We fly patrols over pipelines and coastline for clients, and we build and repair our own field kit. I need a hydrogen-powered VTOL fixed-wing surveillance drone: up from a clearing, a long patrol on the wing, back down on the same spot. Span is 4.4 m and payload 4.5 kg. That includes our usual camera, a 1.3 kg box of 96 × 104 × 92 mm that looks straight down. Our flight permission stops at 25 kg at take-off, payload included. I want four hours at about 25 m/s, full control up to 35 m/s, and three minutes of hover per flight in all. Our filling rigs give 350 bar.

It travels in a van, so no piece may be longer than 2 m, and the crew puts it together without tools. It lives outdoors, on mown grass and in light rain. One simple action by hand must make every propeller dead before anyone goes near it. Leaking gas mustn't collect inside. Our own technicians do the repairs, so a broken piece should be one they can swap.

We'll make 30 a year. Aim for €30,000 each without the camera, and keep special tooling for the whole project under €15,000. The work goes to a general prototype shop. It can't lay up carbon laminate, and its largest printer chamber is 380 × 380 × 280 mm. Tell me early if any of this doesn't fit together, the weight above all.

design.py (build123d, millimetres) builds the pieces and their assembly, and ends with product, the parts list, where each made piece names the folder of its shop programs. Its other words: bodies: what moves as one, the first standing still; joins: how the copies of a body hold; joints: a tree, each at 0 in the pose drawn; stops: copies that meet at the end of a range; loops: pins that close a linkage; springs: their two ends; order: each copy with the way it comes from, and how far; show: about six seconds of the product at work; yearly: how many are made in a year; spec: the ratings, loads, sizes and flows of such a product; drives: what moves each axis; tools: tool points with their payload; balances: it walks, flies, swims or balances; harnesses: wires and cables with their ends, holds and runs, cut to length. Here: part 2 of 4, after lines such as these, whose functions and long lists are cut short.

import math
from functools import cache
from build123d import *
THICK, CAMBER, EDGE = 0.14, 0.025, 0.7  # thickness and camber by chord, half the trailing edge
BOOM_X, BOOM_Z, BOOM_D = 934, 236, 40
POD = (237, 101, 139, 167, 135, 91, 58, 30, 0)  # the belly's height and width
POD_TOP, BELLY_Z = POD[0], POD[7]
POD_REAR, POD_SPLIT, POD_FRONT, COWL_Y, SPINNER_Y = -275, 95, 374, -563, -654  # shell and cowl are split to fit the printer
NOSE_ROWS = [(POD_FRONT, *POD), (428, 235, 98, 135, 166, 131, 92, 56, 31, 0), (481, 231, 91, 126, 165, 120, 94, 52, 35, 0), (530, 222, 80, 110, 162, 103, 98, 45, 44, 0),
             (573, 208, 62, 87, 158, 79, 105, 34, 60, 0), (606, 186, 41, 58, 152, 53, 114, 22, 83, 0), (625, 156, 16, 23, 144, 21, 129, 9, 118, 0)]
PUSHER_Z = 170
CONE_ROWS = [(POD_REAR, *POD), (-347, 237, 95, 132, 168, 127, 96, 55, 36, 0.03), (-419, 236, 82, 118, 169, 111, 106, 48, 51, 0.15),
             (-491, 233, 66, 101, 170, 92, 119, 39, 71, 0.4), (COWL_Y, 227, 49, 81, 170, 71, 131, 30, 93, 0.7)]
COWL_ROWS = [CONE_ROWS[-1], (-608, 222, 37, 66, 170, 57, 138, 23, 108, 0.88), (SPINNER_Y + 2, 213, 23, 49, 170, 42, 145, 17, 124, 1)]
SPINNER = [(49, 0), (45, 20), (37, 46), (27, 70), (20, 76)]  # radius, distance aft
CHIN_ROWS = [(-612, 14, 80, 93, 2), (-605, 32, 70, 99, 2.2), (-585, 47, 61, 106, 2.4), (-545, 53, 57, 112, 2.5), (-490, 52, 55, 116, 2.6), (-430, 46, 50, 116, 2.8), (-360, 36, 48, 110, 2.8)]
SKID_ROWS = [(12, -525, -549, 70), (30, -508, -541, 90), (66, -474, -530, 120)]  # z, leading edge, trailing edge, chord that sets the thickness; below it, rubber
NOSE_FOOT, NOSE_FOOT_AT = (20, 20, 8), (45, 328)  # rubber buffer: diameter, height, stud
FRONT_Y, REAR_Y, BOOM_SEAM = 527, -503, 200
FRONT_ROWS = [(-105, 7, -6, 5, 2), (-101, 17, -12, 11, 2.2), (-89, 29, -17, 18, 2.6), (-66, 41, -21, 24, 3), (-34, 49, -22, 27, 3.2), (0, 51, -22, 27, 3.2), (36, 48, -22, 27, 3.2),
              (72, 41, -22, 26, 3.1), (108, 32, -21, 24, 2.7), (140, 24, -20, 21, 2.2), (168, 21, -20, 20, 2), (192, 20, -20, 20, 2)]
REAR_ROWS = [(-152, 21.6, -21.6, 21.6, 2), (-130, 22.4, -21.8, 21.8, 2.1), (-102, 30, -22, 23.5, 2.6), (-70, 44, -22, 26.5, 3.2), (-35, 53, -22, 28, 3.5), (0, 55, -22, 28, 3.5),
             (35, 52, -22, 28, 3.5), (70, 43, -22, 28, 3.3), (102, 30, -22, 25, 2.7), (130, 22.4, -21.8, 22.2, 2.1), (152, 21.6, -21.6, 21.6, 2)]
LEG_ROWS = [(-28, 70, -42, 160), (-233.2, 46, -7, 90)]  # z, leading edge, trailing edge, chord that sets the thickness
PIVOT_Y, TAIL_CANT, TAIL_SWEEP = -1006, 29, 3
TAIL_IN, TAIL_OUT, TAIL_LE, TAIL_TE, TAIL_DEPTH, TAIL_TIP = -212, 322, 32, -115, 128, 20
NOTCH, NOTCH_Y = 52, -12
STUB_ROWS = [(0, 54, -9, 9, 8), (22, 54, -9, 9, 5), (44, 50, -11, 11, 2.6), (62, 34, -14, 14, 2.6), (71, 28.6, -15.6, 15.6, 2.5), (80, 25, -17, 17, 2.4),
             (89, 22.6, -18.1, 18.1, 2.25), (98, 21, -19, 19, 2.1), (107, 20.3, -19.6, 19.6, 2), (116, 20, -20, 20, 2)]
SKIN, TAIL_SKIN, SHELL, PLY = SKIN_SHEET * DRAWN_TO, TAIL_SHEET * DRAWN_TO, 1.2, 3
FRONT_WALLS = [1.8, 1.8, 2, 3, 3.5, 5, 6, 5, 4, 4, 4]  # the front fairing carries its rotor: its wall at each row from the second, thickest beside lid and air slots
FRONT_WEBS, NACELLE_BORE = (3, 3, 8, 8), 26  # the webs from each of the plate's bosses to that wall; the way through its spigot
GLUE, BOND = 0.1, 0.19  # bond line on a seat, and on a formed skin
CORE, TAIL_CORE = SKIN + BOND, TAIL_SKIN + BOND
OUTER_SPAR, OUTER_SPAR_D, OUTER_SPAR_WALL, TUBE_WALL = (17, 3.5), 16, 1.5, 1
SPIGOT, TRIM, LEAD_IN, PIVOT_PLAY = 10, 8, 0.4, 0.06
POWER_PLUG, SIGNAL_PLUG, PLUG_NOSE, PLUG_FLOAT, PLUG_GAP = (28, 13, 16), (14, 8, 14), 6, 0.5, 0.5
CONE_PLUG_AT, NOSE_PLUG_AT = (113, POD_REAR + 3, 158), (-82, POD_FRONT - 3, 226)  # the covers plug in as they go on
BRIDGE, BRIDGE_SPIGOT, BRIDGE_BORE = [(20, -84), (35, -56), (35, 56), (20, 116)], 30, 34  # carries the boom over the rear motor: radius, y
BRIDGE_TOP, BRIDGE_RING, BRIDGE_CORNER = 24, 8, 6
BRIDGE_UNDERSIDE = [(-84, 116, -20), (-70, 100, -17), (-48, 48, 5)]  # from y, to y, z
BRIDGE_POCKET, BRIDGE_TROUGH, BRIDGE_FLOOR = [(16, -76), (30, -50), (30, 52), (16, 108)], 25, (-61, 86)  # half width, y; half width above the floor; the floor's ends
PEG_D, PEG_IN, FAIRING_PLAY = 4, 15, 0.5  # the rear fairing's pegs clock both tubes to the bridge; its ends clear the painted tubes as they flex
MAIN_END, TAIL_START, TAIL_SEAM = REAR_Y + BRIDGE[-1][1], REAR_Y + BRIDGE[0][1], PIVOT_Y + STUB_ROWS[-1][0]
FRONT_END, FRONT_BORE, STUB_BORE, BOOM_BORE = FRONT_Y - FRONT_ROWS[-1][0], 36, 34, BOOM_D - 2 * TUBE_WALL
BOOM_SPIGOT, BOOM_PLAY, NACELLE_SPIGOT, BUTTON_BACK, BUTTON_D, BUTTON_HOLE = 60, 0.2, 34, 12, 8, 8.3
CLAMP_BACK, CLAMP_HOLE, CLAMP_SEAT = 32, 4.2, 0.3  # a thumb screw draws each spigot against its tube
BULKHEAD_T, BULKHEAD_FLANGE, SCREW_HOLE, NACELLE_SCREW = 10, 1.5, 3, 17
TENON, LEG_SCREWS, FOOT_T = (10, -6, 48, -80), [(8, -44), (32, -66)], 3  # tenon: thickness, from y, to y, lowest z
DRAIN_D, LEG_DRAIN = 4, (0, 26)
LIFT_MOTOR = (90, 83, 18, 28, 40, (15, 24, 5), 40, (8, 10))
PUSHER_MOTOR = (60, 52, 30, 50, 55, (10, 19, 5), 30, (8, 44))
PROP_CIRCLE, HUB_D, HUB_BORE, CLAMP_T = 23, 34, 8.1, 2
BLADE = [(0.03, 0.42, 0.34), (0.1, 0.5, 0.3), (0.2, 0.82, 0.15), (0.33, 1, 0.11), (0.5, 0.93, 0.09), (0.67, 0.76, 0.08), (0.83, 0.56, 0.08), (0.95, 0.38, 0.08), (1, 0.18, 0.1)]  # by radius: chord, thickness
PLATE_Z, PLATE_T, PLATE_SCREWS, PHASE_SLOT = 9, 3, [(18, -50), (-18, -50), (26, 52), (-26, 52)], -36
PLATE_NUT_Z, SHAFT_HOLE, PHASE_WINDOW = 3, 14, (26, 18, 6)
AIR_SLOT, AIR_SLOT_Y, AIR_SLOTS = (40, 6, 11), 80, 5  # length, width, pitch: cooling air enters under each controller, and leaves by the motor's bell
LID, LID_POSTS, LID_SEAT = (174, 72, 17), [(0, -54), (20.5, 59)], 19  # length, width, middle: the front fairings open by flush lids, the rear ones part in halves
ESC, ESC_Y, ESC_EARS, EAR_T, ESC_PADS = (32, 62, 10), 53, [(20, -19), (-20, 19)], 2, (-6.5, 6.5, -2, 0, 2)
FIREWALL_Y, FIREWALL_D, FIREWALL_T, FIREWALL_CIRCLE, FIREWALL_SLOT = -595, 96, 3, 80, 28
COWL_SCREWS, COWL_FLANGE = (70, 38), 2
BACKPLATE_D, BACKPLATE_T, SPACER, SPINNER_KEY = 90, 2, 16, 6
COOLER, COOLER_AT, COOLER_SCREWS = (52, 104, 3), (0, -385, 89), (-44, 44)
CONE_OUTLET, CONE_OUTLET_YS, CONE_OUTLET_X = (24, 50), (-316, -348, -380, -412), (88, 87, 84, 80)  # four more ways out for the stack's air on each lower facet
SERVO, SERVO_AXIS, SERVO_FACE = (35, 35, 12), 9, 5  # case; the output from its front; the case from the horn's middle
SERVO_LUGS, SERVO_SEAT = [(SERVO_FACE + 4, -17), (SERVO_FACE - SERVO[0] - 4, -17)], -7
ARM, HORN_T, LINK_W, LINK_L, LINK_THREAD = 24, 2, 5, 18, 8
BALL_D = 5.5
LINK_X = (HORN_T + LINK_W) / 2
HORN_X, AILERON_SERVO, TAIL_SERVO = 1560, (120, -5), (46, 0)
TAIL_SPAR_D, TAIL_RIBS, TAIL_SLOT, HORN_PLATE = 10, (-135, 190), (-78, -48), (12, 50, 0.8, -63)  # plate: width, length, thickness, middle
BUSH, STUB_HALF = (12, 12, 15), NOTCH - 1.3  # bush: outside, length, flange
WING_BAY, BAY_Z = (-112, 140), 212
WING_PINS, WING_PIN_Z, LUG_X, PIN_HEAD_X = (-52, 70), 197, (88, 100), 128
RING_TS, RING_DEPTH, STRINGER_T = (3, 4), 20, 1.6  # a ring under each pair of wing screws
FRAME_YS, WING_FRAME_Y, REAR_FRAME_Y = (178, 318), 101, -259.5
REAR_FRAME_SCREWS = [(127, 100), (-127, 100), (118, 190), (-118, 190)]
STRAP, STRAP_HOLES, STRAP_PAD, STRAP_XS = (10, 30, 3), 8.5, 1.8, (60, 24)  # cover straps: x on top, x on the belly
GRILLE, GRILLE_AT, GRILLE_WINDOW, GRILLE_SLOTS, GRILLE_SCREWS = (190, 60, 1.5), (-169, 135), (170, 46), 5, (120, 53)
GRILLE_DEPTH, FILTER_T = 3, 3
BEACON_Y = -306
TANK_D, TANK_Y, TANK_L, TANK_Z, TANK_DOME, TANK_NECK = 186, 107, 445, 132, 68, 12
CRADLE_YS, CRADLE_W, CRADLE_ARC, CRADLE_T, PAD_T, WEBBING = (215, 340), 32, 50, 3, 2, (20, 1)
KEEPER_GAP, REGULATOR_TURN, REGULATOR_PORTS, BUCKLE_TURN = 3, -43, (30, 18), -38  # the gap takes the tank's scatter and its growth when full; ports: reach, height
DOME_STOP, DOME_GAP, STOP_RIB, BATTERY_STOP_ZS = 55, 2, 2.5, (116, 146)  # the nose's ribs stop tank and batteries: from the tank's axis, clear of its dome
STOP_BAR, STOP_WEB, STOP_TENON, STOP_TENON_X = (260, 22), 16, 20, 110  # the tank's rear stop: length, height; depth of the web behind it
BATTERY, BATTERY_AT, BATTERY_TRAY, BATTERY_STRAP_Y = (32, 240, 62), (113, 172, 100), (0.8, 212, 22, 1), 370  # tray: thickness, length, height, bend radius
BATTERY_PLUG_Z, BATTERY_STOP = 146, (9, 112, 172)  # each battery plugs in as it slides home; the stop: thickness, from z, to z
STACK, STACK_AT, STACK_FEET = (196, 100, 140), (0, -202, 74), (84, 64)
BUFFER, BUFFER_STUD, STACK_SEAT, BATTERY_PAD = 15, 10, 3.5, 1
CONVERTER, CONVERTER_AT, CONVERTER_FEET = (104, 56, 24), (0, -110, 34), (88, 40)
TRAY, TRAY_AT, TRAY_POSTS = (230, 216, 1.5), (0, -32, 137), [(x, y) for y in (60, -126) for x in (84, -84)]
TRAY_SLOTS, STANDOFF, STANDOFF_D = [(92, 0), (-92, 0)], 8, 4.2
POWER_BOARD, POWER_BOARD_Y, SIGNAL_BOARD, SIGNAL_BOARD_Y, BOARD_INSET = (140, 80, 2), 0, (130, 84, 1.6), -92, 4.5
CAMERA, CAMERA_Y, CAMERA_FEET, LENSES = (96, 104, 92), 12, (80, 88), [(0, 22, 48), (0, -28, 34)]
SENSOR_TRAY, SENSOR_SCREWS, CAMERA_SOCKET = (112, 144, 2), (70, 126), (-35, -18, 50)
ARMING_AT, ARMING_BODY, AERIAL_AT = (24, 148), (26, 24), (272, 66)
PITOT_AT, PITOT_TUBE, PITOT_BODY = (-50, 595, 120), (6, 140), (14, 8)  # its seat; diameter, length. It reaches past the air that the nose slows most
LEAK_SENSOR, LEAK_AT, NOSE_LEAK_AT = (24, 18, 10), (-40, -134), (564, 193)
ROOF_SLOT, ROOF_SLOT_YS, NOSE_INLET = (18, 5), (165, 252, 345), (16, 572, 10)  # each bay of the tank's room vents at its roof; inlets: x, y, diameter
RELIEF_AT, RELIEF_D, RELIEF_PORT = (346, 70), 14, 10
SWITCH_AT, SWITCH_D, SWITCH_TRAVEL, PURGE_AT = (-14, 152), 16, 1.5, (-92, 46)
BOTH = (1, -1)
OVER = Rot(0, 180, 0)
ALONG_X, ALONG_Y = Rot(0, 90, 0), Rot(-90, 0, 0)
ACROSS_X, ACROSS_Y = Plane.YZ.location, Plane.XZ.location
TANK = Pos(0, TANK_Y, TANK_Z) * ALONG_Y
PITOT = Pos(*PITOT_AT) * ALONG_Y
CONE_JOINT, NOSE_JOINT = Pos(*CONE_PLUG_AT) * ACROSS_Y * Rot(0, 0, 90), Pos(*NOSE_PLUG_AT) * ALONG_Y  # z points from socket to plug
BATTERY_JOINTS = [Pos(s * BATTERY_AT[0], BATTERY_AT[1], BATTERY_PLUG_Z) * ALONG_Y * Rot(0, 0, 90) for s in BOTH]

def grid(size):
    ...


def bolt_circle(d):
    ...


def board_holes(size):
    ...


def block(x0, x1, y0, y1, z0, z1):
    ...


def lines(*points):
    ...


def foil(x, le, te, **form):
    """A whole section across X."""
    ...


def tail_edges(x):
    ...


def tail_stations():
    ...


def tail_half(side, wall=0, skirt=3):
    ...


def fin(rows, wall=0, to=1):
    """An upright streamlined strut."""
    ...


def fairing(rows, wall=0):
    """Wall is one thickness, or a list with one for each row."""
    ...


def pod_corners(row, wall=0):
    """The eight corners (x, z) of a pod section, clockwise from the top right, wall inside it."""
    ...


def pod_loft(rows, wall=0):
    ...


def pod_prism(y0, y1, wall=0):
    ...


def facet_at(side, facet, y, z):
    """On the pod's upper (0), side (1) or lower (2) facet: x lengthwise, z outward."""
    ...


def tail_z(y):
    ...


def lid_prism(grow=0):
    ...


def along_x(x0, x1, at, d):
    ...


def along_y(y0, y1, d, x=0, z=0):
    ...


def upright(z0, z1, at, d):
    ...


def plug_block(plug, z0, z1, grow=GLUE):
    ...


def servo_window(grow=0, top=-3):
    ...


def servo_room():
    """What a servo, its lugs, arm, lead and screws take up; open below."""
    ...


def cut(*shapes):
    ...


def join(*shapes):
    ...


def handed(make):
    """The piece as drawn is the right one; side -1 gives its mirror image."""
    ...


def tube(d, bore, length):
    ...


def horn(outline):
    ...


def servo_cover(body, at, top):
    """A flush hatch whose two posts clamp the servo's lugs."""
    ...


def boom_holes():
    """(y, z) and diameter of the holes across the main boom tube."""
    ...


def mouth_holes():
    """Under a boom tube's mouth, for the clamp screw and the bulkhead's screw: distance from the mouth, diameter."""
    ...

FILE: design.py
def wall_holes(tube_name):
    """Holes through one wall of a boom tube: y, degrees round from below, diameter."""
    peg = PEG_D + 2 * GLUE
    return {"main": [(BOOM_SEAM - BUTTON_BACK, 180, BUTTON_HOLE), *((BOOM_SEAM - y, 0, d) for y, d in mouth_holes()), (MAIN_END + PEG_IN, 0, peg)],
            "front": [(-BUTTON_BACK, 180, BUTTON_HOLE), (-CLAMP_BACK, 0, CLAMP_HOLE), (FRONT_END - BOOM_SEAM - NACELLE_SCREW, 0, SCREW_HOLE)],
            "tail": [(BUTTON_BACK, 0, BUTTON_HOLE), *((y, 0, d) for y, d in mouth_holes()), *((TAIL_START - TAIL_SEAM - PEG_IN, s * TAIL_CANT, peg) for s in BOTH)],
            "bridge": [(BRIDGE[0][1] - PEG_IN, 0, peg), (BRIDGE[-1][1] + PEG_IN, 0, peg)]}[tube_name]


def drill_wall(tube_name):
    cut(*(Rot(0, turn, 0) * upright(-10, -30, (0, y), d) for y, turn, d in wall_holes(tube_name)))


def make_main_boom():
    with BuildPart() as boom:
        add(along_y(MAIN_END, BOOM_SEAM, BOOM_D))
        cut(along_y(MAIN_END, BOOM_SEAM, BOOM_BORE), *(along_x(-30, 30, at, d) for at, d in boom_holes()))
        drill_wall("main")
    return boom.part


def make_front_boom():
    with BuildPart() as boom:
        join(along_y(0, FRONT_END - BOOM_SEAM, BOOM_D), along_y(-BOOM_SPIGOT, 0, BOOM_BORE - BOOM_PLAY))
        chamfer(boom.edges().sort_by(Axis.Y)[0], LEAD_IN)
        cut(along_y(-BOOM_SPIGOT, 200, FRONT_BORE))
        drill_wall("front")
    return boom.part


def make_tail_boom():
    with BuildPart() as boom:
        add(along_y(0, TAIL_START - TAIL_SEAM, BOOM_D))
        cut(along_y(0, TAIL_START - TAIL_SEAM, BOOM_BORE))
        drill_wall("tail")
    return boom.part


def make_bulkhead(plug):
    """Carries a socket in a boom tube, where a screw through the wall sets its depth and clocks it; the mating face is z = 0."""
    with BuildPart() as bulkhead:
        add(upright(-BULKHEAD_T, 0, (0, 0), BOOM_BORE - 0.3))
        chamfer(bulkhead.edges().sort_by(Axis.Z)[0], 2 * LEAD_IN)
        cut(plug_block(plug, -BULKHEAD_T, 0), *(along_y(s * 9, s * 20, 2.4, 0, -BULKHEAD_T / 2) for s in BOTH), *(upright(-BULKHEAD_T, 0, at, 6) for at in grid((15, 23))))
    return bulkhead.part


def make_spigot_bulkhead(bore, plug, down):
    """Carries a plug in a spigot's end: it stops on its flange, and its tongue, toward down along Y, holds the clamp screw's insert."""
    clamp, seat = CLAMP_BACK - BOOM_SPIGOT - BULKHEAD_FLANGE, bore / 2 - CLAMP_SEAT
    with BuildPart() as bulkhead:
        add(upright(clamp - 6, 0, (0, 0), bore - 2 * GLUE))
        cut(block(-20, 20, -20, 20, -60, -BULKHEAD_T) - block(-5.5, 5.5, down * (seat - 7), down * seat, -60, 0))
        join(upright(-BULKHEAD_FLANGE, 0, (0, 0), BOOM_BORE - 0.8))
        cut(plug_block(plug, -BULKHEAD_T, 0), along_y(0, down * 20, 5, 0, clamp), *(upright(-BULKHEAD_T, 0, (x, -down * 11.5), 6) for x in (4.5, -4.5)))
    return bulkhead.part


def bridge_pocket(half=99, y0=-200, y1=200):
    """The bridge's hollow in plan, no wider than half and between y0 and y1."""
    with BuildSketch() as pocket:
        Polygon(*BRIDGE_POCKET, *[(-x, y) for x, y in BRIDGE_POCKET[::-1]], align=None)
        with Locations((0, (y0 + y1) / 2)):
            Rectangle(2 * half, y1 - y0, mode=Mode.INTERSECT)
        fillet(pocket.vertices(), BRIDGE_CORNER)
    return pocket.sketch


def bridge_windows():
    return [bridge_pocket(y1=BRIDGE_FLOOR[0]), bridge_pocket(y0=BRIDGE_FLOOR[1])]


def drive_holes():
    """For a lift motor's shaft, screws and leads, and tapped M3 for its controller and the lid."""
    with BuildSketch() as holes:
        Circle(SHAFT_HOLE / 2)
        with Locations(*bolt_circle(LIFT_MOTOR[6])):
            Circle(2.25)
        with Locations(*plate_taps()):
            Circle(1.5)
        with Locations((0, PHASE_SLOT)):
            RectangleRounded(*PHASE_WINDOW)
    return holes.sketch


def make_boom_bridge():
    """Joins main boom and tail boom in metal; it carries the rear motor below and cools its controller above."""
    rear, front = BRIDGE[0][1], BRIDGE[-1][1]
    with BuildPart() as bridge:
        add(along_y(rear - BRIDGE_SPIGOT, front + BRIDGE_SPIGOT, BOOM_BORE - 2 * GLUE))
        chamfer(bridge.edges().filter_by(GeomType.CIRCLE), LEAD_IN)
        with BuildSketch():
            Polygon((0, rear), *BRIDGE, (0, front), align=None)
        revolve(axis=Axis.Y)
        cut(along_y(-200, rear + BRIDGE_RING + 1, BRIDGE_BORE), along_y(front - BRIDGE_RING - 1, 200, BRIDGE_BORE))
        cut(block(-40, 40, rear, front, BRIDGE_TOP, 40), *(block(-40, 40, y0, y1, -40, z) for y0, y1, z in BRIDGE_UNDERSIDE))
        extrude(Pos(0, 0, PLATE_Z) * bridge_pocket(), -40, mode=Mode.SUBTRACT)
        extrude(Pos(0, 0, PLATE_Z + PLATE_T) * bridge_pocket(BRIDGE_TROUGH), 20, mode=Mode.SUBTRACT)
        for opening in (*bridge_windows(), drive_holes()):
            extrude(Pos(0, 0, PLATE_Z) * opening, PLATE_T, mode=Mode.SUBTRACT)
        drill_wall("bridge")
    return bridge.part


def air_slots():
    with BuildPart() as slots:
        with BuildSketch(Plane((0, AIR_SLOT_Y, -8))):
            with GridLocations(AIR_SLOT[2], 0, AIR_SLOTS, 1):
                SlotOverall(*AIR_SLOT[:2], rotation=90)
        extrude(amount=-20)
    return slots.part


def make_front_nacelle():
    """The plate's screws pass through its bosses into lock nuts, so the thrust only presses the nylon."""
    end = FRONT_ROWS[-1][0]
    with BuildPart() as shell:
        add(fairing(FRONT_ROWS))
        bosses = [upright(-30, PLATE_Z, at, 10) for at in PLATE_SCREWS] + [block(x, math.copysign(60, x), y - web / 2, y + web / 2, -30, PLATE_Z) for (x, y), web in zip(PLATE_SCREWS, FRONT_WEBS)]
        cut(fairing(FRONT_ROWS[1:], FRONT_WALLS) - block(-40, 40, end - 10, end + 10, -40, 40) - bosses)
        join(along_y(end - 1, end + NACELLE_SPIGOT, FRONT_BORE - 2 * GLUE))
        chamfer(shell.edges().sort_by(Axis.Y)[-1], 2 * LEAD_IN)
        cut(along_y(end - 12, end + 40, NACELLE_BORE) - block(-4, 4, end + NACELLE_SCREW - 5, end + NACELLE_SCREW + 5, -20, -9), upright(-10, -20, (0, end + NACELLE_SCREW), 2.4))
        cut(upright(-40, 2, (0, 0), LIFT_MOTOR[0] + 4), lid_prism(0.3), air_slots(), *(upright(0, PLATE_Z, at, 3.4) for at in PLATE_SCREWS))
        with BuildSketch(Plane.XY.offset(PLATE_NUT_Z)):
            with Locations(*PLATE_SCREWS):
                RegularPolygon(2.9, 6, major_radius=False, rotation=30)
        extrude(amount=-30, mode=Mode.SUBTRACT)
    return shell.part


def make_front_lid():
    with BuildPart() as lid:
        add(fairing(FRONT_ROWS) & lid_prism())
        hollow_lid(fairing(FRONT_ROWS[1:], SHELL))
    return lid.part


def hollow_lid(room):
    cut(room - [upright(PLATE_Z + PLATE_T, 40, at, 8.4) for at in LID_POSTS])
    cut(*(upright(0, 40, at, 3.4) for at in LID_POSTS), *(upright(LID_SEAT, 40, at, 6.2) for at in LID_POSTS))


def rear_room():
    """Inside the rear fairing, whose ends close round the tubes."""
    return (fairing(REAR_ROWS, SHELL) & block(-60, 60, -122, 122, -40, 40)) + along_y(-200, 200, BOOM_D + 2 * FAIRING_PLAY)


def make_rear_nacelle():
    """The lower half of the rear fairing. It is bonded under the bridge by two pads and two pegs; its ends float on the tubes, so it carries no load."""
    pads = [block(-10, 10, BRIDGE[k][1], BRIDGE_POCKET[k][1], -30, BRIDGE_UNDERSIDE[0][2] - GLUE / 2) for k in (0, -1)]
    with BuildPart() as shell:
        add(fairing(REAR_ROWS) & block(-60, 60, -200, 200, -40, 0))
        cut(rear_room() - pads - [upright(-30, -BRIDGE_BORE / 2, (0, y), PEG_D) for y, _, _ in wall_holes("bridge")])
        cut(upright(-40, 2, (0, 0), LIFT_MOTOR[0] + 4), air_slots())
    return shell.part


def make_rear_lid():
    with BuildPart() as lid:
        add(fairing(REAR_ROWS) & block(-60, 60, -200, 200, GLUE, 40))
        hollow_lid(rear_room())
    return lid.part


def make_motor_plate():
    """Carries a front lift motor below and cools its controller above."""
    with BuildPart() as plate:
        with BuildSketch():
            with Locations((0, LID[2] - 3)):
                SlotOverall(LID[0] - 12, LID[1] - 6, rotation=90)
            with Locations(*PLATE_SCREWS):
                Circle(1.7, mode=Mode.SUBTRACT)
            add(drive_holes(), mode=Mode.SUBTRACT)
        extrude(amount=PLATE_T)
    return plate.part


def plate_taps():
    return LID_POSTS + [(x, ESC_Y + y) for x, y in ESC_EARS]


def make_leg():
    top = LEG_ROWS[0][0]
    with BuildPart() as leg:
        add(fin(LEG_ROWS))
        cut(fin(LEG_ROWS, 1.6, 0.9) - block(-20, 20, TENON[1] - 2.5, TENON[2] + 2.5, TENON[3] - 2, 0) - block(-20, 20, -99, 99, -300, LEG_ROWS[1][0] + 4))
        cut(block(-TENON[0] / 2 - 0.15, TENON[0] / 2 + 0.15, TENON[1] - 0.2, TENON[2] + 0.2, TENON[3] - 5, top))
        cut(*(along_x(0, 20, at, 3.2) for at in LEG_SCREWS), *(along_x(8, 20, at, 6.2) for at in LEG_SCREWS))
        cut(upright(LEG_ROWS[1][0], LEG_ROWS[1][0] + 5, LEG_DRAIN, DRAIN_D))
    return leg.part


def make_foot(row, thickness, drain=None):
    _, le, te, depth = row
    with BuildPart() as foot:
        with BuildSketch():
            with Locations((0, (le + te) / 2)):
                SlotOverall(le - te, round(THICK * depth * 0.8), rotation=90)
        extrude(amount=thickness)
        if drain:
            cut(upright(0, thickness, drain, DRAIN_D))
    return foot.part


# ---------------------------------------------------------------- tails
@cache
def stub_body():
    """In the tail's frame: the boom flattens to the panel's section and ends in a barrel round the pivot."""
    with BuildPart() as body:
        add(Rot(0, 0, TAIL_SWEEP) * fairing([(-14, *STUB_ROWS[0][1:]), (4, *STUB_ROWS[0][1:]), *STUB_ROWS[1:]]))
        with BuildSketch():
            with Locations((0, -20)):
                Rectangle(2 * STUB_HALF, 200, align=(Align.CENTER, Align.MIN))
        extrude(amount=30, both=True, mode=Mode.INTERSECT)
        cut(block(-70, 70, -30, -2, -20, 20) - along_x(-70, 70, (0, 0), -2 * NOTCH_Y - 2))
    return body.part


@handed
def make_tail_stub():
    on_boom, end = Rot(0, 0, TAIL_SWEEP), STUB_ROWS[-1][0]
    with BuildPart() as stub:
        join(stub_body(), on_boom * along_y(end - 1, end + BOOM_SPIGOT, BOOM_BORE - 0.3))
        cut(on_boom * (fairing(STUB_ROWS[3:], 2) - block(-30, 30, end - 5, end + 5, -30, 30)), on_boom * along_y(end - 5.5, end + 70, STUB_BORE))
        cut(*(on_boom * upright(0, -30, (0, end + y), d) for y, d in ((BUTTON_BACK, BUTTON_HOLE), (CLAMP_BACK, CLAMP_HOLE))), along_x(-70, 70, (0, 0), BUSH[0] + 0.3))
        cut(*(Pos(0, *TAIL_SERVO) * room for room in servo_room() + [servo_window(0.3, -6.3)]))
        cut(block(19, 40, 10, 44, -5, 5), block(8, 26, 38, 64, -4, 4), upright(0, -20, (0, -3), 5))  # lightening; a drain under the pivot
    return stub.part


@handed
def make_tail_servo_cover():
    return servo_cover(stub_body(), Pos(0, *TAIL_SERVO), -6.5)


def tail_cuts():
    with BuildSketch() as cuts:
        with Locations((0, NOTCH_Y)):
            RectangleRounded(2 * NOTCH, 90, 2, align=(Align.CENTER, Align.MIN))
        with Locations((0, sum(TAIL_SLOT) / 2)):
            SlotCenterToCenter(TAIL_SLOT[1] - TAIL_SLOT[0], 4, rotation=90)
    return cuts.sketch


def make_tail_skin(face):
    """Each serves as the upper skin of one tail and the lower skin of the other."""
    with BuildPart() as skin:
        add(tail_half(face) & block(TAIL_IN + 2 * GLUE, TAIL_OUT - 2 * GLUE, -200, 200, face * BOND / 2, face * 30))
        cut(tail_half(face, TAIL_SKIN))
        extrude(tail_cuts(), 30, both=True, mode=Mode.SUBTRACT)
    return skin.part


def tail_foil(x, wall=0, to=1):
    return foil(x, *tail_edges(x), depth=TAIL_DEPTH, camber=0, wall=wall, to=to)


def make_tail_yoke():
    """Lines the notch, and carries the horn."""
    with BuildPart() as yoke:
        with BuildSketch():
            with Locations((0, NOTCH_Y - 2.5)):
                Rectangle(2 * NOTCH + 8, 90, align=(Align.CENTER, Align.MIN))
            with Locations((0, NOTCH_Y - 1)):
                Rectangle(7, NOTCH_Y - TAIL_SLOT[0] + 4, align=(Align.CENTER, Align.MAX))
            with Locations((0, NOTCH_Y)):
                Rectangle(2 * NOTCH, 120, align=(Align.CENTER, Align.MIN), mode=Mode.SUBTRACT)
            with Locations((0, sum(TAIL_SLOT) / 2)):
                Rectangle(HORN_T + 2 * GLUE, TAIL_SLOT[1] - TAIL_SLOT[0] + 0.4, mode=Mode.SUBTRACT)
        extrude(amount=15, both=True)
        add(Solid.make_loft([tail_foil(x, TAIL_CORE, 0.9) for x in tail_stations()]), mode=Mode.INTERSECT)
        cut(along_x(-70, 70, (0, 0), TAIL_SPAR_D + GLUE))
    return yoke.part


def make_tail_rib():
    with BuildPart() as rib:
        with BuildSketch():
            add(Face(ACROSS_X.inverse() * Pos(-TAIL_OUT, 0, 0) * tail_foil(TAIL_OUT, TAIL_CORE, 0.93)))
            Circle(TAIL_SPAR_D / 2 + GLUE, mode=Mode.SUBTRACT)
            with Locations((-32, 0)):
                SlotOverall(36, 7, mode=Mode.SUBTRACT)
        extrude(amount=PLY, dir=(0, 0, 1))
    return rib.part


def make_tail_tip():
    rows = [(0, 0, 1), (8, 3, 0.93), (15, 14, 0.7), (TAIL_TIP, 38, 0.25)]  # x, fall of the leading edge, thickness
    root = Pos(-TAIL_OUT, 0, 0)
    with BuildPart() as tip:
        add(Solid.make_loft([foil(x, TAIL_LE - fall, TAIL_TE, depth=TAIL_DEPTH * share, camber=0) for x, fall, share in rows]))
        join(Solid.extrude(Face(root * tail_foil(TAIL_OUT + 1, TAIL_CORE, 0.9)), (-7, 0, 0)))
        cut(Solid.extrude(Face(root * tail_foil(TAIL_OUT + 10, 2.4, 0.8)), (-20, 0, 0)) & block(-20, 20, -200, -7, -20, 20), along_x(-8, 1, (0, 0), TAIL_SPAR_D + 2 * GLUE))
    return tip.part


def make_tail_spar():
    return tube(TAIL_SPAR_D - PIVOT_PLAY, TAIL_SPAR_D - 2 * TUBE_WALL, TAIL_OUT - TAIL_IN)


def make_tail_horn():
    y0, y1 = TAIL_SLOT
    return horn([(y1, -10), (y1, tail_z(y1) - 0.3), (y0, tail_z(y0) - 0.3), (y0, -8), (y1 + 6, -ARM), (0, -ARM - 3), (0, -ARM + 3)])


def make_horn_plate():
    with BuildPart() as plate:
        with BuildSketch():
            RectangleRounded(*HORN_PLATE[:2], 3)
        extrude(amount=HORN_PLATE[2])
    return plate.part


# ---------------------------------------------------------------- pod
def strap_places(y):
    """Where a cover is strapped to the shell: z points out of the pod."""
    return [Pos(s * STRAP_XS[0], y, POD_TOP) for s in BOTH] + [Pos(s * STRAP_XS[1], y, BELLY_Z) * OVER for s in BOTH]


def strap_holes(y, way):
    """Gives the piece being built, which lies toward way, its padded holes for the straps."""
    join(*(at * upright(-0.5, STRAP_PAD, (0, way * STRAP_HOLES), 13) for at in strap_places(y)))
    cut(*(at * upright(-3, 3, (0, way * STRAP_HOLES), 3.4) for at in strap_places(y)))


def pod_shell(y0, y1, drains):
    with BuildPart() as shell:
        add(pod_prism(y0, y1))
        cut(pod_prism(y0, y1, SHELL) - [block(s * (LUG_X[1] + 0.3), s * 140, WING_BAY[0] - 12, WING_BAY[1] + 12, BAY_Z - 3, BAY_Z) for s in BOTH])
        cut(block(-150, 150, WING_BAY[0] - 0.4, WING_BAY[1] + 0.4, BAY_Z, 300), *(upright(0, BELLY_Z + 3, (0, y), DRAIN_D) for y in drains))
    return shell.part


def make_rear_shell():
    outside = pod_prism(POD_REAR, POD_SPLIT, 0.5)
    stack_feet = [(x, STACK_AT[1] + y) for x, y in grid(STACK_FEET)]
    converter_feet = [(x, CONVERTER_AT[1] + y) for x, y in grid(CONVERTER_FEET)]
    hatch_screws = [(x, CAMERA_Y + y) for x, y in grid(SENSOR_SCREWS)]
    post_top, stack_seat = TRAY_AT[2] - BUFFER, STACK_AT[2] - BUFFER
    with BuildPart() as shell:
        add(pod_shell(POD_REAR, POD_SPLIT, (-245, -202, -155)))
        for y, t in zip(WING_PINS, RING_TS):
            ring = pod_prism(y - t / 2, y + t / 2, 0.8) - pod_prism(y - t, y + t, RING_DEPTH)
            join(ring - block(-LUG_X[1] - 3, LUG_X[1] + 3, y - t, y + t, 170, 300) - block(-140, 140, y - t, y + t, BAY_Z - 2, 300))
        join(*(block(x - STRINGER_T / 2, x + STRINGER_T / 2, REAR_FRAME_Y + PLY + 0.5, WING_BAY[0] - 1, POD_TOP - 7, 300) & outside for x in (0, 72, -72)))  # stringers against buckling
        join(*(block(x - STRINGER_T / 2, x + STRINGER_T / 2, stack_feet[-1][1], WING_PINS[1], 0, 66) & outside for x in (92, -92)))
        for s in BOTH:
            for y in WING_PINS:
                join(along_x(s * LUG_X[1], s * PIN_HEAD_X, (y, WING_PIN_Z), 16), block(s * (LUG_X[1] + 1), s * 140, y - 12, y + 12, WING_PIN_Z - 3, BAY_Z - 1) & outside)
                cut(along_x(s * 90, s * 140, (y, WING_PIN_Z), 5.3))
            at = facet_at(s, 1, *GRILLE_AT)
            join(*(at * upright(-6, -0.5, screw, 6) for screw in grid(GRILLE_SCREWS)))
            cut(at * block(-GRILLE_WINDOW[0] / 2, GRILLE_WINDOW[0] / 2, -GRILLE_WINDOW[1] / 2, GRILLE_WINDOW[1] / 2, -3, 3), *(at * upright(-7, 1, screw, 1.8) for screw in grid(GRILLE_SCREWS)))
        for x, z in REAR_FRAME_SCREWS:
            join(block(x - math.copysign(4, x), math.copysign(140, x), REAR_FRAME_Y + PLY, REAR_FRAME_Y + PLY + 9, z - 4, z + 4) & outside)
            cut(along_y(REAR_FRAME_Y, REAR_FRAME_Y + 15, 2.4, x, z))
        for x, y in TRAY_POSTS:
            join((upright(0, post_top, (x, y), 12) + block(x, math.copysign(140, x), y - 0.8, y + 0.8, 0, post_top - 22)) & outside)
            cut(upright(post_top - 12, post_top, (x, y), 5))
        join(*(block(-140, 140, y - 1, y + 1, 0, stack_seat - 2) & outside for _, y in stack_feet[::2]))  # floor ribs
        join(block(-CAMERA[0] / 2 - 5, CAMERA[0] / 2 + 5, CAMERA_Y - 70, CAMERA_Y + 70, BELLY_Z, BELLY_Z + 3))  # doubler round the hatch
        join(*(upright(BELLY_Z, stack_seat, at, 16) for at in stack_feet), *(upright(BELLY_Z, CONVERTER_AT[2], at, 10) for at in converter_feet), *(upright(BELLY_Z, BELLY_Z + 7, at, 11) for at in hatch_screws))
        cut(*(upright(0, 99, at, 4.5) for at in stack_feet), *(upright(0, stack_seat - STACK_SEAT, at, 12.5) for at in stack_feet))
        cut(*(upright(0, 50, at, 3.4) for at in converter_feet), *(upright(0, BELLY_Z + 7, at, 4) for at in hatch_screws))
        cut(block(-CAMERA[0] / 2 - 2, CAMERA[0] / 2 + 2, CAMERA_Y - CAMERA[1] / 2 - 2, CAMERA_Y + CAMERA[1] / 2 + 2, 0, 40))
        strap_holes(POD_REAR, 1)
        cut(facet_at(-1, 1, *ARMING_AT) * plug_block(ARMING_BODY, -3, 3), facet_at(-1, 1, *SWITCH_AT) * upright(-3, 1, (0, 0), SWITCH_D + 0.3))
        cut(facet_at(1, 2, *PURGE_AT) * upright(-3, 1, (0, 0), 10.3))
        cut(*(facet_at(-1, 0, y, POD_TOP - 8) * upright(-2, 1, (0, 0), 5) for y in (-128, -138, -148)))  # hydrogen vents
    return shell.part


def make_front_shell():
    with BuildPart() as shell:
        add(pod_shell(POD_SPLIT, POD_FRONT, (140, 275)))
        for s in BOTH:
            at = (s * NOSE_FOOT_AT[0], NOSE_FOOT_AT[1])
            join(Pos(*at) * turned((NOSE_FOOT[0] / 2, NOSE_FOOT[1]), (NOSE_FOOT[0] / 2 + 2.5, BELLY_Z + 0.6)))
            cut(upright(0, BELLY_Z - 0.5, at, 6))
        for y in ROOF_SLOT_YS:
            at = facet_at(-1, 0, y, POD_TOP - 7)
            join(at * block(-ROOF_SLOT[0] / 2 - 2, ROOF_SLOT[0] / 2 + 2, -ROOF_SLOT[1] / 2 - 2, -ROOF_SLOT[1] / 2 - 0.5, -0.5, 4))  # eaves against rain
            cut(at * plug_block(ROOF_SLOT, -2, 1, 0))
        lip = pod_prism(POD_SPLIT - SPIGOT, POD_SPLIT + 1, SHELL + GLUE) + pod_prism(POD_SPLIT + 0.3, POD_SPLIT + 5, 0.5)
        join(lip - pod_prism(0, 200, 2 * SHELL + GLUE) - block(-150, 150, 0, 200, BAY_Z - 4, 300))
        strap_holes(POD_FRONT, -1)
        cut(*(facet_at(s, 2, *AERIAL_AT) * upright(-3, 1, (0, 0), 10.2) for s in BOTH), facet_at(1, 2, *RELIEF_AT) * upright(-3, 1, (0, 0), RELIEF_D + 0.3))
    return shell.part


def cover_rim(y, way):
    """Gives the cover being built a lip that enters the shell, and seats for the straps; the cover lies toward way."""
    lip = pod_prism(*sorted((y - way * 7, y + way)), SHELL + 0.3) + pod_prism(*sorted((y + way * 0.3, y + way * 4)), 0.7)
    join(lip - pod_prism(y - 20, y + 20, 2 * SHELL + 0.3))
    for at in strap_places(y):
        join(at * block(-8, 8, way * 0.5, way * 17, -SHELL - 1, -0.02))
        cut(at * block(-5.3, 5.3, -16, 16, -SHELL - 4, -SHELL), at * upright(-0.02, 3, (0, way * STRAP_HOLES), 12.6))
    strap_holes(y, way)


def dome_stops():
    """The seats of the two bumpers before the tank's dome; z points at the dome."""
    r = TANK_D / 2
    rise = TANK_DOME * math.sqrt(1 - (DOME_STOP / r) ** 2)
    lean = math.degrees(math.atan2(DOME_STOP / r ** 2, rise / TANK_DOME ** 2))
    return [TANK * Rot(0, 0, turn) * Pos(0, DOME_STOP, TANK_L - TANK_DOME + rise) * Rot(180 - lean, 0, 0) * Pos(0, 0, -DOME_GAP - 3) for turn in (0, 180)]

def make_nose_cover():
    """Its ribs keep tank and batteries from sliding forward; air enters below and sweeps past the regulator."""
    tip, battery_end = NOSE_ROWS[-1][0], BATTERY_AT[1] + BATTERY[1] + PLUG_GAP
    pocket = NOSE_JOINT * block(-9, 9, -20, 6, 4, 13)
    ribs = [at * (block(-STOP_RIB / 2, STOP_RIB / 2, -60, 6, -70, 0) + upright(-6, 0, (0, 0), 13)) for at in dome_stops()]
    ribs.append(block(-STOP_RIB / 2, STOP_RIB / 2, NOSE_LEAK_AT[0] - 13, NOSE_LEAK_AT[0] + 13, NOSE_LEAK_AT[1] - 10, 300))
    ribs += [Pos(s * (BATTERY_AT[0] - 6), battery_end, z) * Solid.extrude(Face(Wire.make_polygon([(0, 0), (s * 40, 0), (s * 40, 70), (0, 8)])), (0, 0, STOP_RIB)) for s in BOTH for z in BATTERY_STOP_ZS]
    ribs.append(PITOT * (upright(0, 30, (0, 0), PITOT_BODY[0]) + block(-STOP_RIB / 2, STOP_RIB / 2, -80, 30, 0, 30) + block(-20, 22, -STOP_RIB / 2, STOP_RIB / 2, 0, 30)))
    with BuildPart() as nose:
        add(pod_loft(NOSE_ROWS))
        cut(pod_loft(NOSE_ROWS, SHELL) - block(-99, 99, tip - 4, tip + 5, 0, 300) - pocket - ribs, NOSE_JOINT * plug_block(SIGNAL_PLUG, 0, 20))
        cover_rim(POD_FRONT, 1)
        cut(PITOT * upright(-1, 30, (0, 0), PITOT_TUBE[0] + 2 * GLUE), *(upright(40, 75, (s * NOSE_INLET[0], NOSE_INLET[1]), NOSE_INLET[2]) for s in BOTH))
    return nose.part


def make_tail_cone():
    """Runs from the pod's facets to the round cowl; the chin below lets the stack's air out and carries the skid."""
    posts = [(0, COOLER_AT[1] + y) for y in COOLER_SCREWS]
    outlets = (-566, -528, -490)
    skid_root = [block(-9, 9, SKID_ROWS[-1][2] - 8, SKID_ROWS[-1][1] + 6, 0, 62), *(block(-99, 99, y - 3, y - 1, 0, 100) for y in outlets[1:])]  # two webs lead its load into the cone
    pocket = [CONE_JOINT * plug_block(POWER_PLUG, 4, 15, 2), *(CONE_JOINT * block(s * (POWER_PLUG[0] / 2 + 0.4), s * (POWER_PLUG[0] / 2 + 2), -40, -4, 4, 24) for s in BOTH)]
    with BuildPart() as cone:
        add(fairing(CHIN_ROWS))
        cut(pod_loft(COWL_ROWS, -0.4))
        join(pod_loft(CONE_ROWS), fin(SKID_ROWS))
        room = (pod_loft(CONE_ROWS, SHELL) - block(-99, 99, COWL_Y - 5, COWL_Y + 2, 0, 300)) + (fairing(CHIN_ROWS[1:], SHELL) - block(-99, 99, -700, COWL_Y + 3, 82, 300))
        crease = block(-30, 30, -440, -412, 0, 52)  # doubles the wall where the chin leaves the cone
        cut(room - crease - [upright(0, COOLER_AT[2], at, 11) for at in posts] - skid_root - pocket - block(-11, 11, BEACON_Y - 25, BEACON_Y + 25, POD_TOP - 2, 250))
        cut(CONE_JOINT * plug_block(POWER_PLUG, 0, 20))
        cover_rim(POD_REAR, -1)
        join(along_y(FIREWALL_Y, COWL_Y + 1, FIREWALL_D, 0, PUSHER_Z))
        cut(along_y(FIREWALL_Y, COWL_Y + 4, FIREWALL_D - 4, 0, PUSHER_Z) - [along_y(FIREWALL_Y, COWL_Y + 2, 14, x, PUSHER_Z + z) for x, z in bolt_circle(FIREWALL_CIRCLE)])
        cut(*(along_y(FIREWALL_Y, FIREWALL_Y + 10, 5, x, PUSHER_Z + z) for x, z in bolt_circle(FIREWALL_CIRCLE)))
        cut(*(upright(0, COOLER_AT[2] - 3, at, 7.5) for at in posts), *(upright(0, 100, at, 3.4) for at in posts))
        cut(*(block(s * 12, s * 34, y, y + 34, 30, 72) for s in BOTH for y in outlets))
        with BuildSketch():
            with Locations(*[(s * x, y) for x, y in zip(CONE_OUTLET_X, CONE_OUTLET_YS) for s in BOTH]):
                RectangleRounded(*CONE_OUTLET[::-1], 6)
        extrude(amount=110, mode=Mode.SUBTRACT)
        cut(upright(220, 250, (0, BEACON_Y), 8.2), block(-9, 9, BEACON_Y - 23, BEACON_Y + 23, POD_TOP, 250))
    return cone.part


def make_motor_cowl():
    seat = FIREWALL_Y - FIREWALL_T
    with BuildPart() as cowl:
        add(pod_loft(COWL_ROWS))
        cut(pod_loft(COWL_ROWS, SHELL) - block(-99, 99, seat - COWL_FLANGE, seat, 0, 300), block(-99, 99, COWL_Y - 0.2, COWL_Y + 1, 0, 300))
        cut(along_y(seat - 3, seat + 1, 68, 0, PUSHER_Z), *(along_y(seat - 3, seat + 1, 8.5, x, PUSHER_Z + z) for x, z in bolt_circle(FIREWALL_CIRCLE)))
        cut(*(along_y(seat - 3, seat + 1, 3.4, x, PUSHER_Z + z) for x, z in grid(COWL_SCREWS)))
    return cowl.part


def disc(d, thickness, bore, circle, hole):
    with BuildPart() as piece:
        with BuildSketch():
            Circle(d / 2)
            Circle(bore / 2, mode=Mode.SUBTRACT)
            with Locations(*bolt_circle(circle)):
                Circle(hole / 2, mode=Mode.SUBTRACT)
        extrude(amount=thickness)
    return piece.part


def make_firewall():
    with BuildPart() as wall:
        add(disc(FIREWALL_D, FIREWALL_T, 14, PUSHER_MOTOR[6], 4.5))
        with BuildSketch():
            with Locations(*bolt_circle(FIREWALL_CIRCLE)):
                Circle(2.25)
            with PolarLocations(FIREWALL_SLOT + 3, 4):
                RectangleRounded(20, 24, 6)
            with Locations(*grid(COWL_SCREWS)):
                Circle(1.5)  # M3
        extrude(amount=FIREWALL_T, mode=Mode.SUBTRACT)
    return wall.part


def make_clamp_plate():
    return disc(HUB_D, CLAMP_T, 8.3, PROP_CIRCLE, 3.4)


def make_spinner_backplate():
    with BuildPart() as plate:
        add(disc(BACKPLATE_D, BACKPLATE_T, 8.3, PROP_CIRCLE, 3.4))
        with PolarLocations(31, 6):
            Hole(10)
        with Locations((0, BACKPLATE_D / 2), (0, -BACKPLATE_D / 2)):
            Box(SPINNER_KEY + 0.4, SPINNER_KEY + 0.6, 10, mode=Mode.SUBTRACT)
    return plate.part


def make_hub_spacer():
    return disc(HUB_D, SPACER, HUB_BORE, PROP_CIRCLE, 3.4)


def make_spinner():
    length, post = SPINNER[-1][1], SPINNER_Y - FIREWALL_Y + FIREWALL_T + PUSHER_MOTOR[4] + PUSHER_MOTOR[7][1]
    with BuildPart() as spinner:
        with BuildSketch(Plane.XZ):
            with BuildLine():
                Spline(*SPINNER[:-1])
                Polyline(*SPINNER[-2:], (3.2, length), (3.2, post + 4), (1.7, post + 4), (1.7, post), (5.5, post), (5.5, length - 2), (SPINNER[-1][0] - 1, length - 2), (SPINNER[-2][0] - 1.6, SPINNER[-2][1] - 1))
                Spline((SPINNER[-2][0] - 1.6, SPINNER[-2][1] - 1), *[(r - 1.6, z) for r, z in SPINNER[-3::-1]])
                Line((SPINNER[0][0] - 1.6, 0), SPINNER[0])
            make_face()
            with Locations((BACKPLATE_D / 2 + 0.2, 0)):
                Rectangle(3, 3, align=Align.MIN)  # centres on the backplate
        revolve()
        with Locations((0, BACKPLATE_D / 2, 2), (0, -BACKPLATE_D / 2, 2)):
            Box(SPINNER_KEY, SPINNER_KEY, 4)  # keys take the torque off its screw
        with BuildSketch(Plane.YZ):
            RectangleRounded(36, 82, 9)
        extrude(amount=60, both=True, mode=Mode.SUBTRACT)
    return spinner.part


def make_grille():
    """Five openings between a slit behind and a shallow inlet ahead."""
    pitch, high = GRILLE_WINDOW[0] // (GRILLE_SLOTS + 2), GRILLE_WINDOW[1] - 3
    with BuildPart() as grille:
        with BuildSketch():
            RectangleRounded(*GRILLE[:2], 9)
        extrude(amount=GRILLE[2])
        with BuildSketch():
            Rectangle(GRILLE_WINDOW[0] - 0.6, GRILLE_WINDOW[1] - 0.6)
        extrude(amount=-GRILLE_DEPTH)
        with BuildSketch():
            with GridLocations(pitch, 0, GRILLE_SLOTS, 1):
                RectangleRounded(pitch - 6, high, 2)
            with Locations((6 - GRILLE_WINDOW[0] / 2, 0)):
                RectangleRounded(8, high, 2)
            with Locations(*grid(GRILLE_SCREWS)):
                Circle(1.25)
        extrude(amount=5, both=True, mode=Mode.SUBTRACT)
        with BuildSketch(Plane((pitch * (GRILLE_SLOTS + 1) / 2, 0, SHELL - GRILLE_DEPTH))):
            RectangleRounded(pitch - 6, high, 2)
        extrude(amount=5, mode=Mode.SUBTRACT)
    return grille.part


def make_air_filter():
    """Open-cell foam that keeps rain and dust from the stack."""
    with BuildPart() as mat:
        with BuildSketch():
            RectangleRounded(GRILLE_WINDOW[0] - 0.6, GRILLE_WINDOW[1] - 0.6, 2)
        extrude(amount=FILTER_T)
    return mat.part


def frame_outline(wall=SHELL + GLUE):
    return pod_corners(POD, wall)[::-1]


def make_tank_frame():
    t = BATTERY_TRAY[0]
    with BuildPart() as frame:
        with BuildSketch():
            Polygon(*frame_outline(), align=None)
            with Locations((0, TANK_Z + KEEPER_GAP / 2)):
                Circle(TANK_D / 2 + KEEPER_GAP / 2 + 1, mode=Mode.SUBTRACT)
            with Locations((0, BATTERY_AT[2] - t - GLUE)):
                RectangleRounded(2 * (BATTERY_AT[0] + t + GLUE) + BATTERY[0] + 1, BATTERY[2] + 3, 1.5, align=(Align.CENTER, Align.MIN), mode=Mode.SUBTRACT)
            for at, r in (((86, 211), 12), ((103, 81), 7)):
                with Locations(at, (-at[0], at[1])):
                    Circle(r, mode=Mode.SUBTRACT)
        extrude(amount=PLY)
    return frame.part


def make_wing_frame():
    """Open under the wing; its cross bar is the tank's rear stop."""
    with BuildPart() as frame:
        with BuildSketch():
            Polygon(*frame_outline(), align=None)
            Polygon(*frame_outline(16), align=None, mode=Mode.SUBTRACT)
            with Locations((0, TANK_Z - 2)):
                Rectangle(*STOP_BAR)
            with Locations(*((s * STOP_TENON_X, TANK_Z) for s in BOTH)):
                Rectangle(STOP_TENON + 2 * GLUE, PLY + 2 * GLUE, mode=Mode.SUBTRACT)
            with Locations((0, BAY_Z - 4)):
                Rectangle(300, 60, align=(Align.CENTER, Align.MIN), mode=Mode.SUBTRACT)
        extrude(amount=PLY)
    return frame.part


def make_stop_web():
    """Backs the wing frame's cross bar, edge on to the tank; y = 0 is the bar's rear face."""
    with BuildPart() as web:
        with BuildSketch():
            Rectangle(STOP_BAR[0], STOP_WEB, align=(Align.CENTER, Align.MAX))
            with Locations(*((s * STOP_TENON_X, 0) for s in BOTH)):
                Rectangle(STOP_TENON, 2 * PLY)
        extrude(amount=PLY)
    return web.part


def make_rear_frame():
    """Parts the stack's intake from its exhaust; it unscrews to let stack and avionics out."""
    with BuildPart() as frame:
        with BuildSketch():
            Polygon(*frame_outline(SHELL + 0.4), align=None)
            with Locations((0, STACK_AT[2] + STACK[2] / 2)):
                RectangleRounded(STACK[0] - 4 + 2 * GLUE, 100 + 2 * GLUE, 20, mode=Mode.SUBTRACT)
            with Locations(CONE_PLUG_AT[::2]):
                Rectangle(POWER_PLUG[1] + 2 * GLUE, POWER_PLUG[0] + 2 * GLUE, mode=Mode.SUBTRACT)
            with Locations(*REAR_FRAME_SCREWS):
                Circle(1.75, mode=Mode.SUBTRACT)
        extrude(amount=PLY)
    return frame.part


def make_air_duct():
    """Leads the stack's exhaust through the rear frame, whose front face is z = 0."""
    with BuildPart() as duct:
        with BuildSketch(Plane.XY.offset(-3)):
            RectangleRounded(STACK[0] - 4, 100, 20)
        extrude(amount=30)
        with BuildSketch(Plane.XY.offset(PLY)):
            RectangleRounded(STACK[0] + 4, 108, 24)
        extrude(amount=1.5)
        with BuildSketch(Plane.XY.offset(-3)):
            RectangleRounded(STACK[0] - 4 - 2 * SHELL, 100 - 2 * SHELL, 20 - SHELL)
        extrude(amount=30, mode=Mode.SUBTRACT)
    return duct.part


def arch(inner, outer, half_angle):
    """A ring's sector about -Y."""
    arcs = [Edge.make_circle(r, start_angle=-90 - half_angle, end_angle=-90 + half_angle) for r in (inner, outer)]
    return Face(Wire([arcs[1], *lines(arcs[1] @ 1, arcs[0] @ 1), arcs[0], *lines(arcs[0] @ 0, arcs[1] @ 0)]))


def make_tank_cradle(way=1):
    """An arch on two feet, with room between them for a strap. Way -1 gives the keeper under the roof, which the tank's rear end slides beneath."""
    r, middle = TANK_D / 2 + PAD_T, TANK_Z + KEEPER_GAP * (way < 0)
    with BuildPart() as cradle:
        with BuildSketch(Plane.XY.offset(-CRADLE_W / 2), Plane.XY.offset(CRADLE_W / 2 - 5)):
            Polygon(*[(way * x, way * (z - middle)) for x, z in frame_outline()], align=None)
            with Locations((0, -100)):
                Rectangle(140, 80, mode=Mode.INTERSECT)
            Circle(r + 1, mode=Mode.SUBTRACT)
        extrude(amount=5)
        extrude(arch(r, r + CRADLE_T, CRADLE_ARC), CRADLE_W / 2, both=True)
    return cradle.part


def make_cradle_pad():
    with BuildPart() as pad:
        extrude(arch(TANK_D / 2, TANK_D / 2 + PAD_T, CRADLE_ARC - 2), CRADLE_W / 2, both=True)
    return pad.part


def make_socket_holder():
    """Hangs the nose's socket under the roof; the mating face is z = 0."""
    with BuildPart() as holder:
        add(block(-9, 9, NOSE_PLUG_AT[2] + SHELL + GLUE - POD_TOP, 6, -SIGNAL_PLUG[2], -5))
        cut(plug_block(SIGNAL_PLUG, -20, 0))
    return holder.part


def make_battery_tray():
    t, length, height, r = BATTERY_TRAY
    with BuildPart() as tray:
        with BuildSketch(Plane.XZ):
            with Locations((0, -t)):
                RectangleRounded(BATTERY[0] + 1 + 2 * t, 60, r + t, align=(Align.CENTER, Align.MIN))
            RectangleRounded(BATTERY[0] + 1, 70, r, align=(Align.CENTER, Align.MIN), mode=Mode.SUBTRACT)
            Rectangle(60, 2 * height, mode=Mode.INTERSECT)
        extrude(amount=-length)
    return tray.part


@handed
def make_battery_stop():
    """Holds a battery's socket at the rear end of its tray; it nests in the pod's chine and against the tank frame."""
    thick, z0, z1 = BATTERY_STOP
    x, y = BATTERY_AT[:2]
    with BuildPart() as stop:
        add(pod_prism(y - thick, FRAME_YS[0] - GLUE, SHELL + GLUE) & block(x - 10, 150, 0, 300, z0, z1))
        cut(block(0, x + BATTERY[0] / 2 + 2, y - GLUE, 300, 0, 300), BATTERY_JOINTS[0] * plug_block(POWER_PLUG, -20, 1), along_y(0, y, 13, x + 3, z0 + 9.5))
    return stop.part


def make_battery_pad():
    with BuildPart() as pad:
        with BuildSketch():
            RectangleRounded(BATTERY[0] - 2, BATTERY_TRAY[1], 2, align=(Align.CENTER, Align.MIN))
        extrude(amount=BATTERY_PAD)
    return pad.part


def tray_standoffs():
    return [(x, y0 + y) for size, y0 in ((POWER_BOARD, POWER_BOARD_Y), (SIGNAL_BOARD, SIGNAL_BOARD_Y)) for x, y in board_holes(size)]


def make_avionics_tray():
    with BuildPart() as tray:
        with BuildSketch():
            with Locations(TRAY_AT[:2]):
                RectangleRounded(*TRAY[:2], 8)
            with Locations((0, POWER_BOARD_Y), (0, SIGNAL_BOARD_Y)):
                RectangleRounded(106, 62, 8, mode=Mode.SUBTRACT)
            with Locations(*TRAY_SLOTS):
                RectangleRounded(28, 40, 8, mode=Mode.SUBTRACT)
            with Locations(*TRAY_POSTS):
                Circle(2.25, mode=Mode.SUBTRACT)
            with Locations(*tray_standoffs()):
                Circle(STANDOFF_D / 2, mode=Mode.SUBTRACT)
        extrude(amount=TRAY[2])
    return tray.part


def make_sensor_tray():
    with BuildPart() as tray:
        with BuildSketch():
            RectangleRounded(*SENSOR_TRAY[:2], 10)
            with Locations(*grid(SENSOR_SCREWS), *grid(CAMERA_FEET)):
                Circle(1.7, mode=Mode.SUBTRACT)
            for x, y, d in LENSES:
                with Locations((x, y)):
                    Circle(d / 2 + 0.5, mode=Mode.SUBTRACT)
        extrude(amount=SENSOR_TRAY[2])
    return tray.part


def make_cover_strap():
    with BuildPart() as strap:
        with BuildSketch():
            RectangleRounded(*STRAP[:2], 3)
            with Locations((0, STRAP_HOLES), (0, -STRAP_HOLES)):
                Circle(1.5, mode=Mode.SUBTRACT)  # M3
        extrude(amount=STRAP[2])
    return strap.part


def make_board(size):
    with BuildPart() as board:
        with BuildSketch():
            Rectangle(*size[:2])
            with Locations(*board_holes(size)):
                Circle(1.6, mode=Mode.SUBTRACT)
        extrude(amount=size[2])
    return board.part


def make_cooling_plate():
    with BuildPart() as plate:
        with BuildSketch():
            RectangleRounded(*COOLER[:2], 8)
            with Locations(*[(0, y) for y in COOLER_SCREWS], *ESC_EARS):
                Circle(1.5, mode=Mode.SUBTRACT)  # M3
        extrude(amount=COOLER[2])
    return plate.part


# ---------------------------------------------------------------- bought units
def motor_base_d(motor):
    return motor[6] + 14


def make_motor_base(motor, outlet):
    """The phase and encoder leads leave through a tab at y = outlet."""
    _, _, _, high, _, (_, outside, width), circle, _ = motor
    with BuildPart() as base:
        join(upright(0, 5, (0, 0), motor_base_d(motor)), upright(0, high - 3, (0, 0), outside + 5), block(-11, 11, 0, outlet - 4, 0, 4.5))
        cut(upright(0, high, (0, 0), outside - 2), upright(0, 1 + width, (0, 0), outside), upright(high - 3 - width, high, (0, 0), outside))
        cut(*(upright(0, 5, at, 4) for at in bolt_circle(circle)))
    return base.part


def make_motor_stator(motor):
    _, stator, stack, high, _, (_, outside, _), _, _ = motor
    with BuildPart() as windings:
        with BuildSketch(Plane.XY.offset((high + 3 - stack) / 2)):
            Circle(stator / 2)
            Circle(outside / 2 + 2.5, mode=Mode.SUBTRACT)
            with PolarLocations(stator / 2, 18):
                Rectangle(stator * 0.3, 1.5, mode=Mode.SUBTRACT)
        extrude(amount=stack)
    return windings.part


def make_motor_bell(motor, end_tap=0):
    bell, stator, _, high, seat, (bore, _, _), _, (shaft, stud) = motor
    with BuildPart() as rotor:
        add(upright(5.5, high, (0, 0), bell))
        chamfer(rotor.edges().sort_by(Axis.Z)[-1], 1.5)
        cut(upright(0, high - 2, (0, 0), stator + 0.8))
        with PolarLocations((HUB_D + stator) / 4, 6):
            Hole((stator - HUB_D) / 4 - 1.5)
        join(upright(high - 2.5, seat, (0, 0), HUB_D), upright(0.5, high, (0, 0), bore - 0.02), upright(seat, seat + stud, (0, 0), shaft))
        cut(*(upright(seat - 7, seat, at, 3) for at in bolt_circle(PROP_CIRCLE)))
        if end_tap:
            cut(upright(seat + stud - end_tap, seat + stud, (0, 0), 3))
    return rotor.part


def make_motor_bearing(motor):
    bore, outside, width = motor[5]
    return tube(outside, bore, width)


def make_propeller(size, hand):
    """Two blades along X that pull toward +Z when turned about it with that hand."""
    diameter, pitch, chord, hub = size
    sections = []
    for share, wide, thick in BLADE:
        r, c = share * diameter / 2, wide * chord
        twist = math.degrees(math.atan(pitch / (2 * math.pi * max(r, 0.13 * diameter)))) * min(1, share / 0.2)
        sections.append(Pos(0, 0, hub / 2) * Rot(twist, 0, 0) * foil(r, 0.42 * c, -0.58 * c, depth=c * thick / THICK, count=6))
    blade = Solid.make_loft(sections)
    blade = blade if hand > 0 else blade.mirror(Plane.XZ)
    with BuildPart() as propeller:
        join(upright(0, hub, (0, 0), HUB_D + 4), blade, Rot(0, 0, 180) * blade)
        cut(upright(0, hub, (0, 0), HUB_BORE), *(upright(0, hub, at, 3.2) for at in bolt_circle(PROP_CIRCLE)))
    return propeller.part


def case(size, radius=3):
    with BuildPart() as box:
        with BuildSketch():
            RectangleRounded(*size[:2], radius)
        extrude(amount=size[2])
        chamfer(box.edges().group_by(Axis.Z)[-1], radius / 3)
    return box.part


def make_motor_controller():
    with BuildPart() as controller:
        add(case(ESC))
        cut(*(block(x - 0.8, x + 0.8, -25, 25, ESC[2] - 2, ESC[2]) for x in range(-12, 13, 4)))
        with BuildSketch():
            with Locations(*[(x * 0.9, y) for x, y in ESC_EARS]):
                SlotOverall(12, 8)
            with Locations(*ESC_EARS):
                Circle(1.7, mode=Mode.SUBTRACT)
        extrude(amount=EAR_T)
    return controller.part


def make_servo_case():
    with BuildPart() as servo:
        add(block(SERVO_FACE - SERVO[0], SERVO_FACE, SERVO_AXIS - SERVO[1], SERVO_AXIS, -SERVO[2] / 2, SERVO[2] / 2))
        fillet(servo.edges().filter_by(Axis.X), 1.5)
        with BuildSketch():
            with Locations((SERVO_FACE - SERVO[0] / 2, SERVO_LUGS[0][1])):
                SlotOverall(SERVO[0] + 16, 10)
            with Locations(*SERVO_LUGS):
                Circle(1.25, mode=Mode.SUBTRACT)
        extrude(amount=1, both=True)
        cut(along_x(SERVO_FACE - 10, SERVO_FACE, (0, 0), 6.06), along_x(SERVO_FACE - 10, SERVO_FACE - 5, (0, 0), 9))
    return servo.part


def make_servo_output():
    face = LINK_X + LINK_W / 2
    with BuildPart() as output:
        with BuildSketch(Plane.YZ.offset(face)):
            Circle(5)
            Polygon((-4.5, 0), (-3, -ARM), (3, -ARM), (4.5, 0), align=None)
            with Locations((0, -ARM)):
                Circle(3.2)
                Circle(1, mode=Mode.SUBTRACT)
        extrude(amount=HORN_T)
        join(along_x(SERVO_FACE - 9.9, face, (0, 0), 6), along_x(SERVO_FACE - 9.9, SERVO_FACE - 5.1, (0, 0), 8.6))
    return output.part


def make_ball_link():
    with BuildPart() as link:
        join(along_x(-1.6, 1.6, (0, 0), 8), along_y(3, LINK_L, 4.6))
        Sphere(BALL_D / 2 + 0.03, mode=Mode.SUBTRACT)
        cut(along_y(LINK_L - LINK_THREAD - 2, LINK_L, 3))
    return link.part


def make_link_ball():
    with BuildPart() as ball:
        Sphere(BALL_D / 2, rotation=(0, 90, 0))
        Box(2 * 1.9, 9, 9, mode=Mode.INTERSECT)
        join(along_x(-LINK_W / 2, LINK_W / 2, (0, 0), 3.8))
        cut(along_x(-3, 3, (0, 0), 2.06))
    return ball.part


def make_plug(size, male):
    width, height, length = size
    with BuildPart() as plug:
        with BuildSketch():
            RectangleRounded(width, height, 1)
        extrude(amount=-length)
        with BuildSketch():
            Trapezoid(width - 2 - 2 * PLUG_FLOAT * male, height - 2 - 2 * PLUG_FLOAT * male, 80)  # keyed
        extrude(amount=PLUG_NOSE if male else -PLUG_NOSE - 0.2, mode=Mode.ADD if male else Mode.SUBTRACT)
    return plug.part


def make_battery():
    """With the nose of its plug in the rear end."""
    at = Pos(0, -BATTERY[1] / 2, BATTERY_PLUG_Z - BATTERY_AT[2] - BATTERY_PAD) * ALONG_Y * Rot(0, 0, 90) * OVER
    with BuildPart() as battery:
        join(case(BATTERY), at * make_plug(POWER_PLUG, True))
    return battery.part


def make_snap_button(bore):
    seat = math.sqrt(bore ** 2 - 100) / 2 - 0.05
    with BuildPart() as button:
        with BuildSketch(Plane.XZ):
            Polygon((6, seat), (-6, seat), (-40, 2), (-40, -2), (-6, -seat), (6, -seat), (6, 0.6 - seat), (-6, 0.6 - seat), (-39.4, -1.6), (-39.4, 1.6), (-6, seat - 0.6), (6, seat - 0.6), align=None)
        extrude(amount=5, both=True)
        join(upright(seat - 0.3, BOOM_D / 2 + 2, (0, 0), BUTTON_D))
        fillet(button.edges().sort_by(Axis.Z)[-1], 1.8)
    return button.part


def make_pivot_bush():
    with BuildPart() as bush:
        join(upright(1 - BUSH[1], 0, (0, 0), BUSH[0]), upright(0, 1, (0, 0), BUSH[2]))
        Hole(TAIL_SPAR_D / 2)
    return bush.part
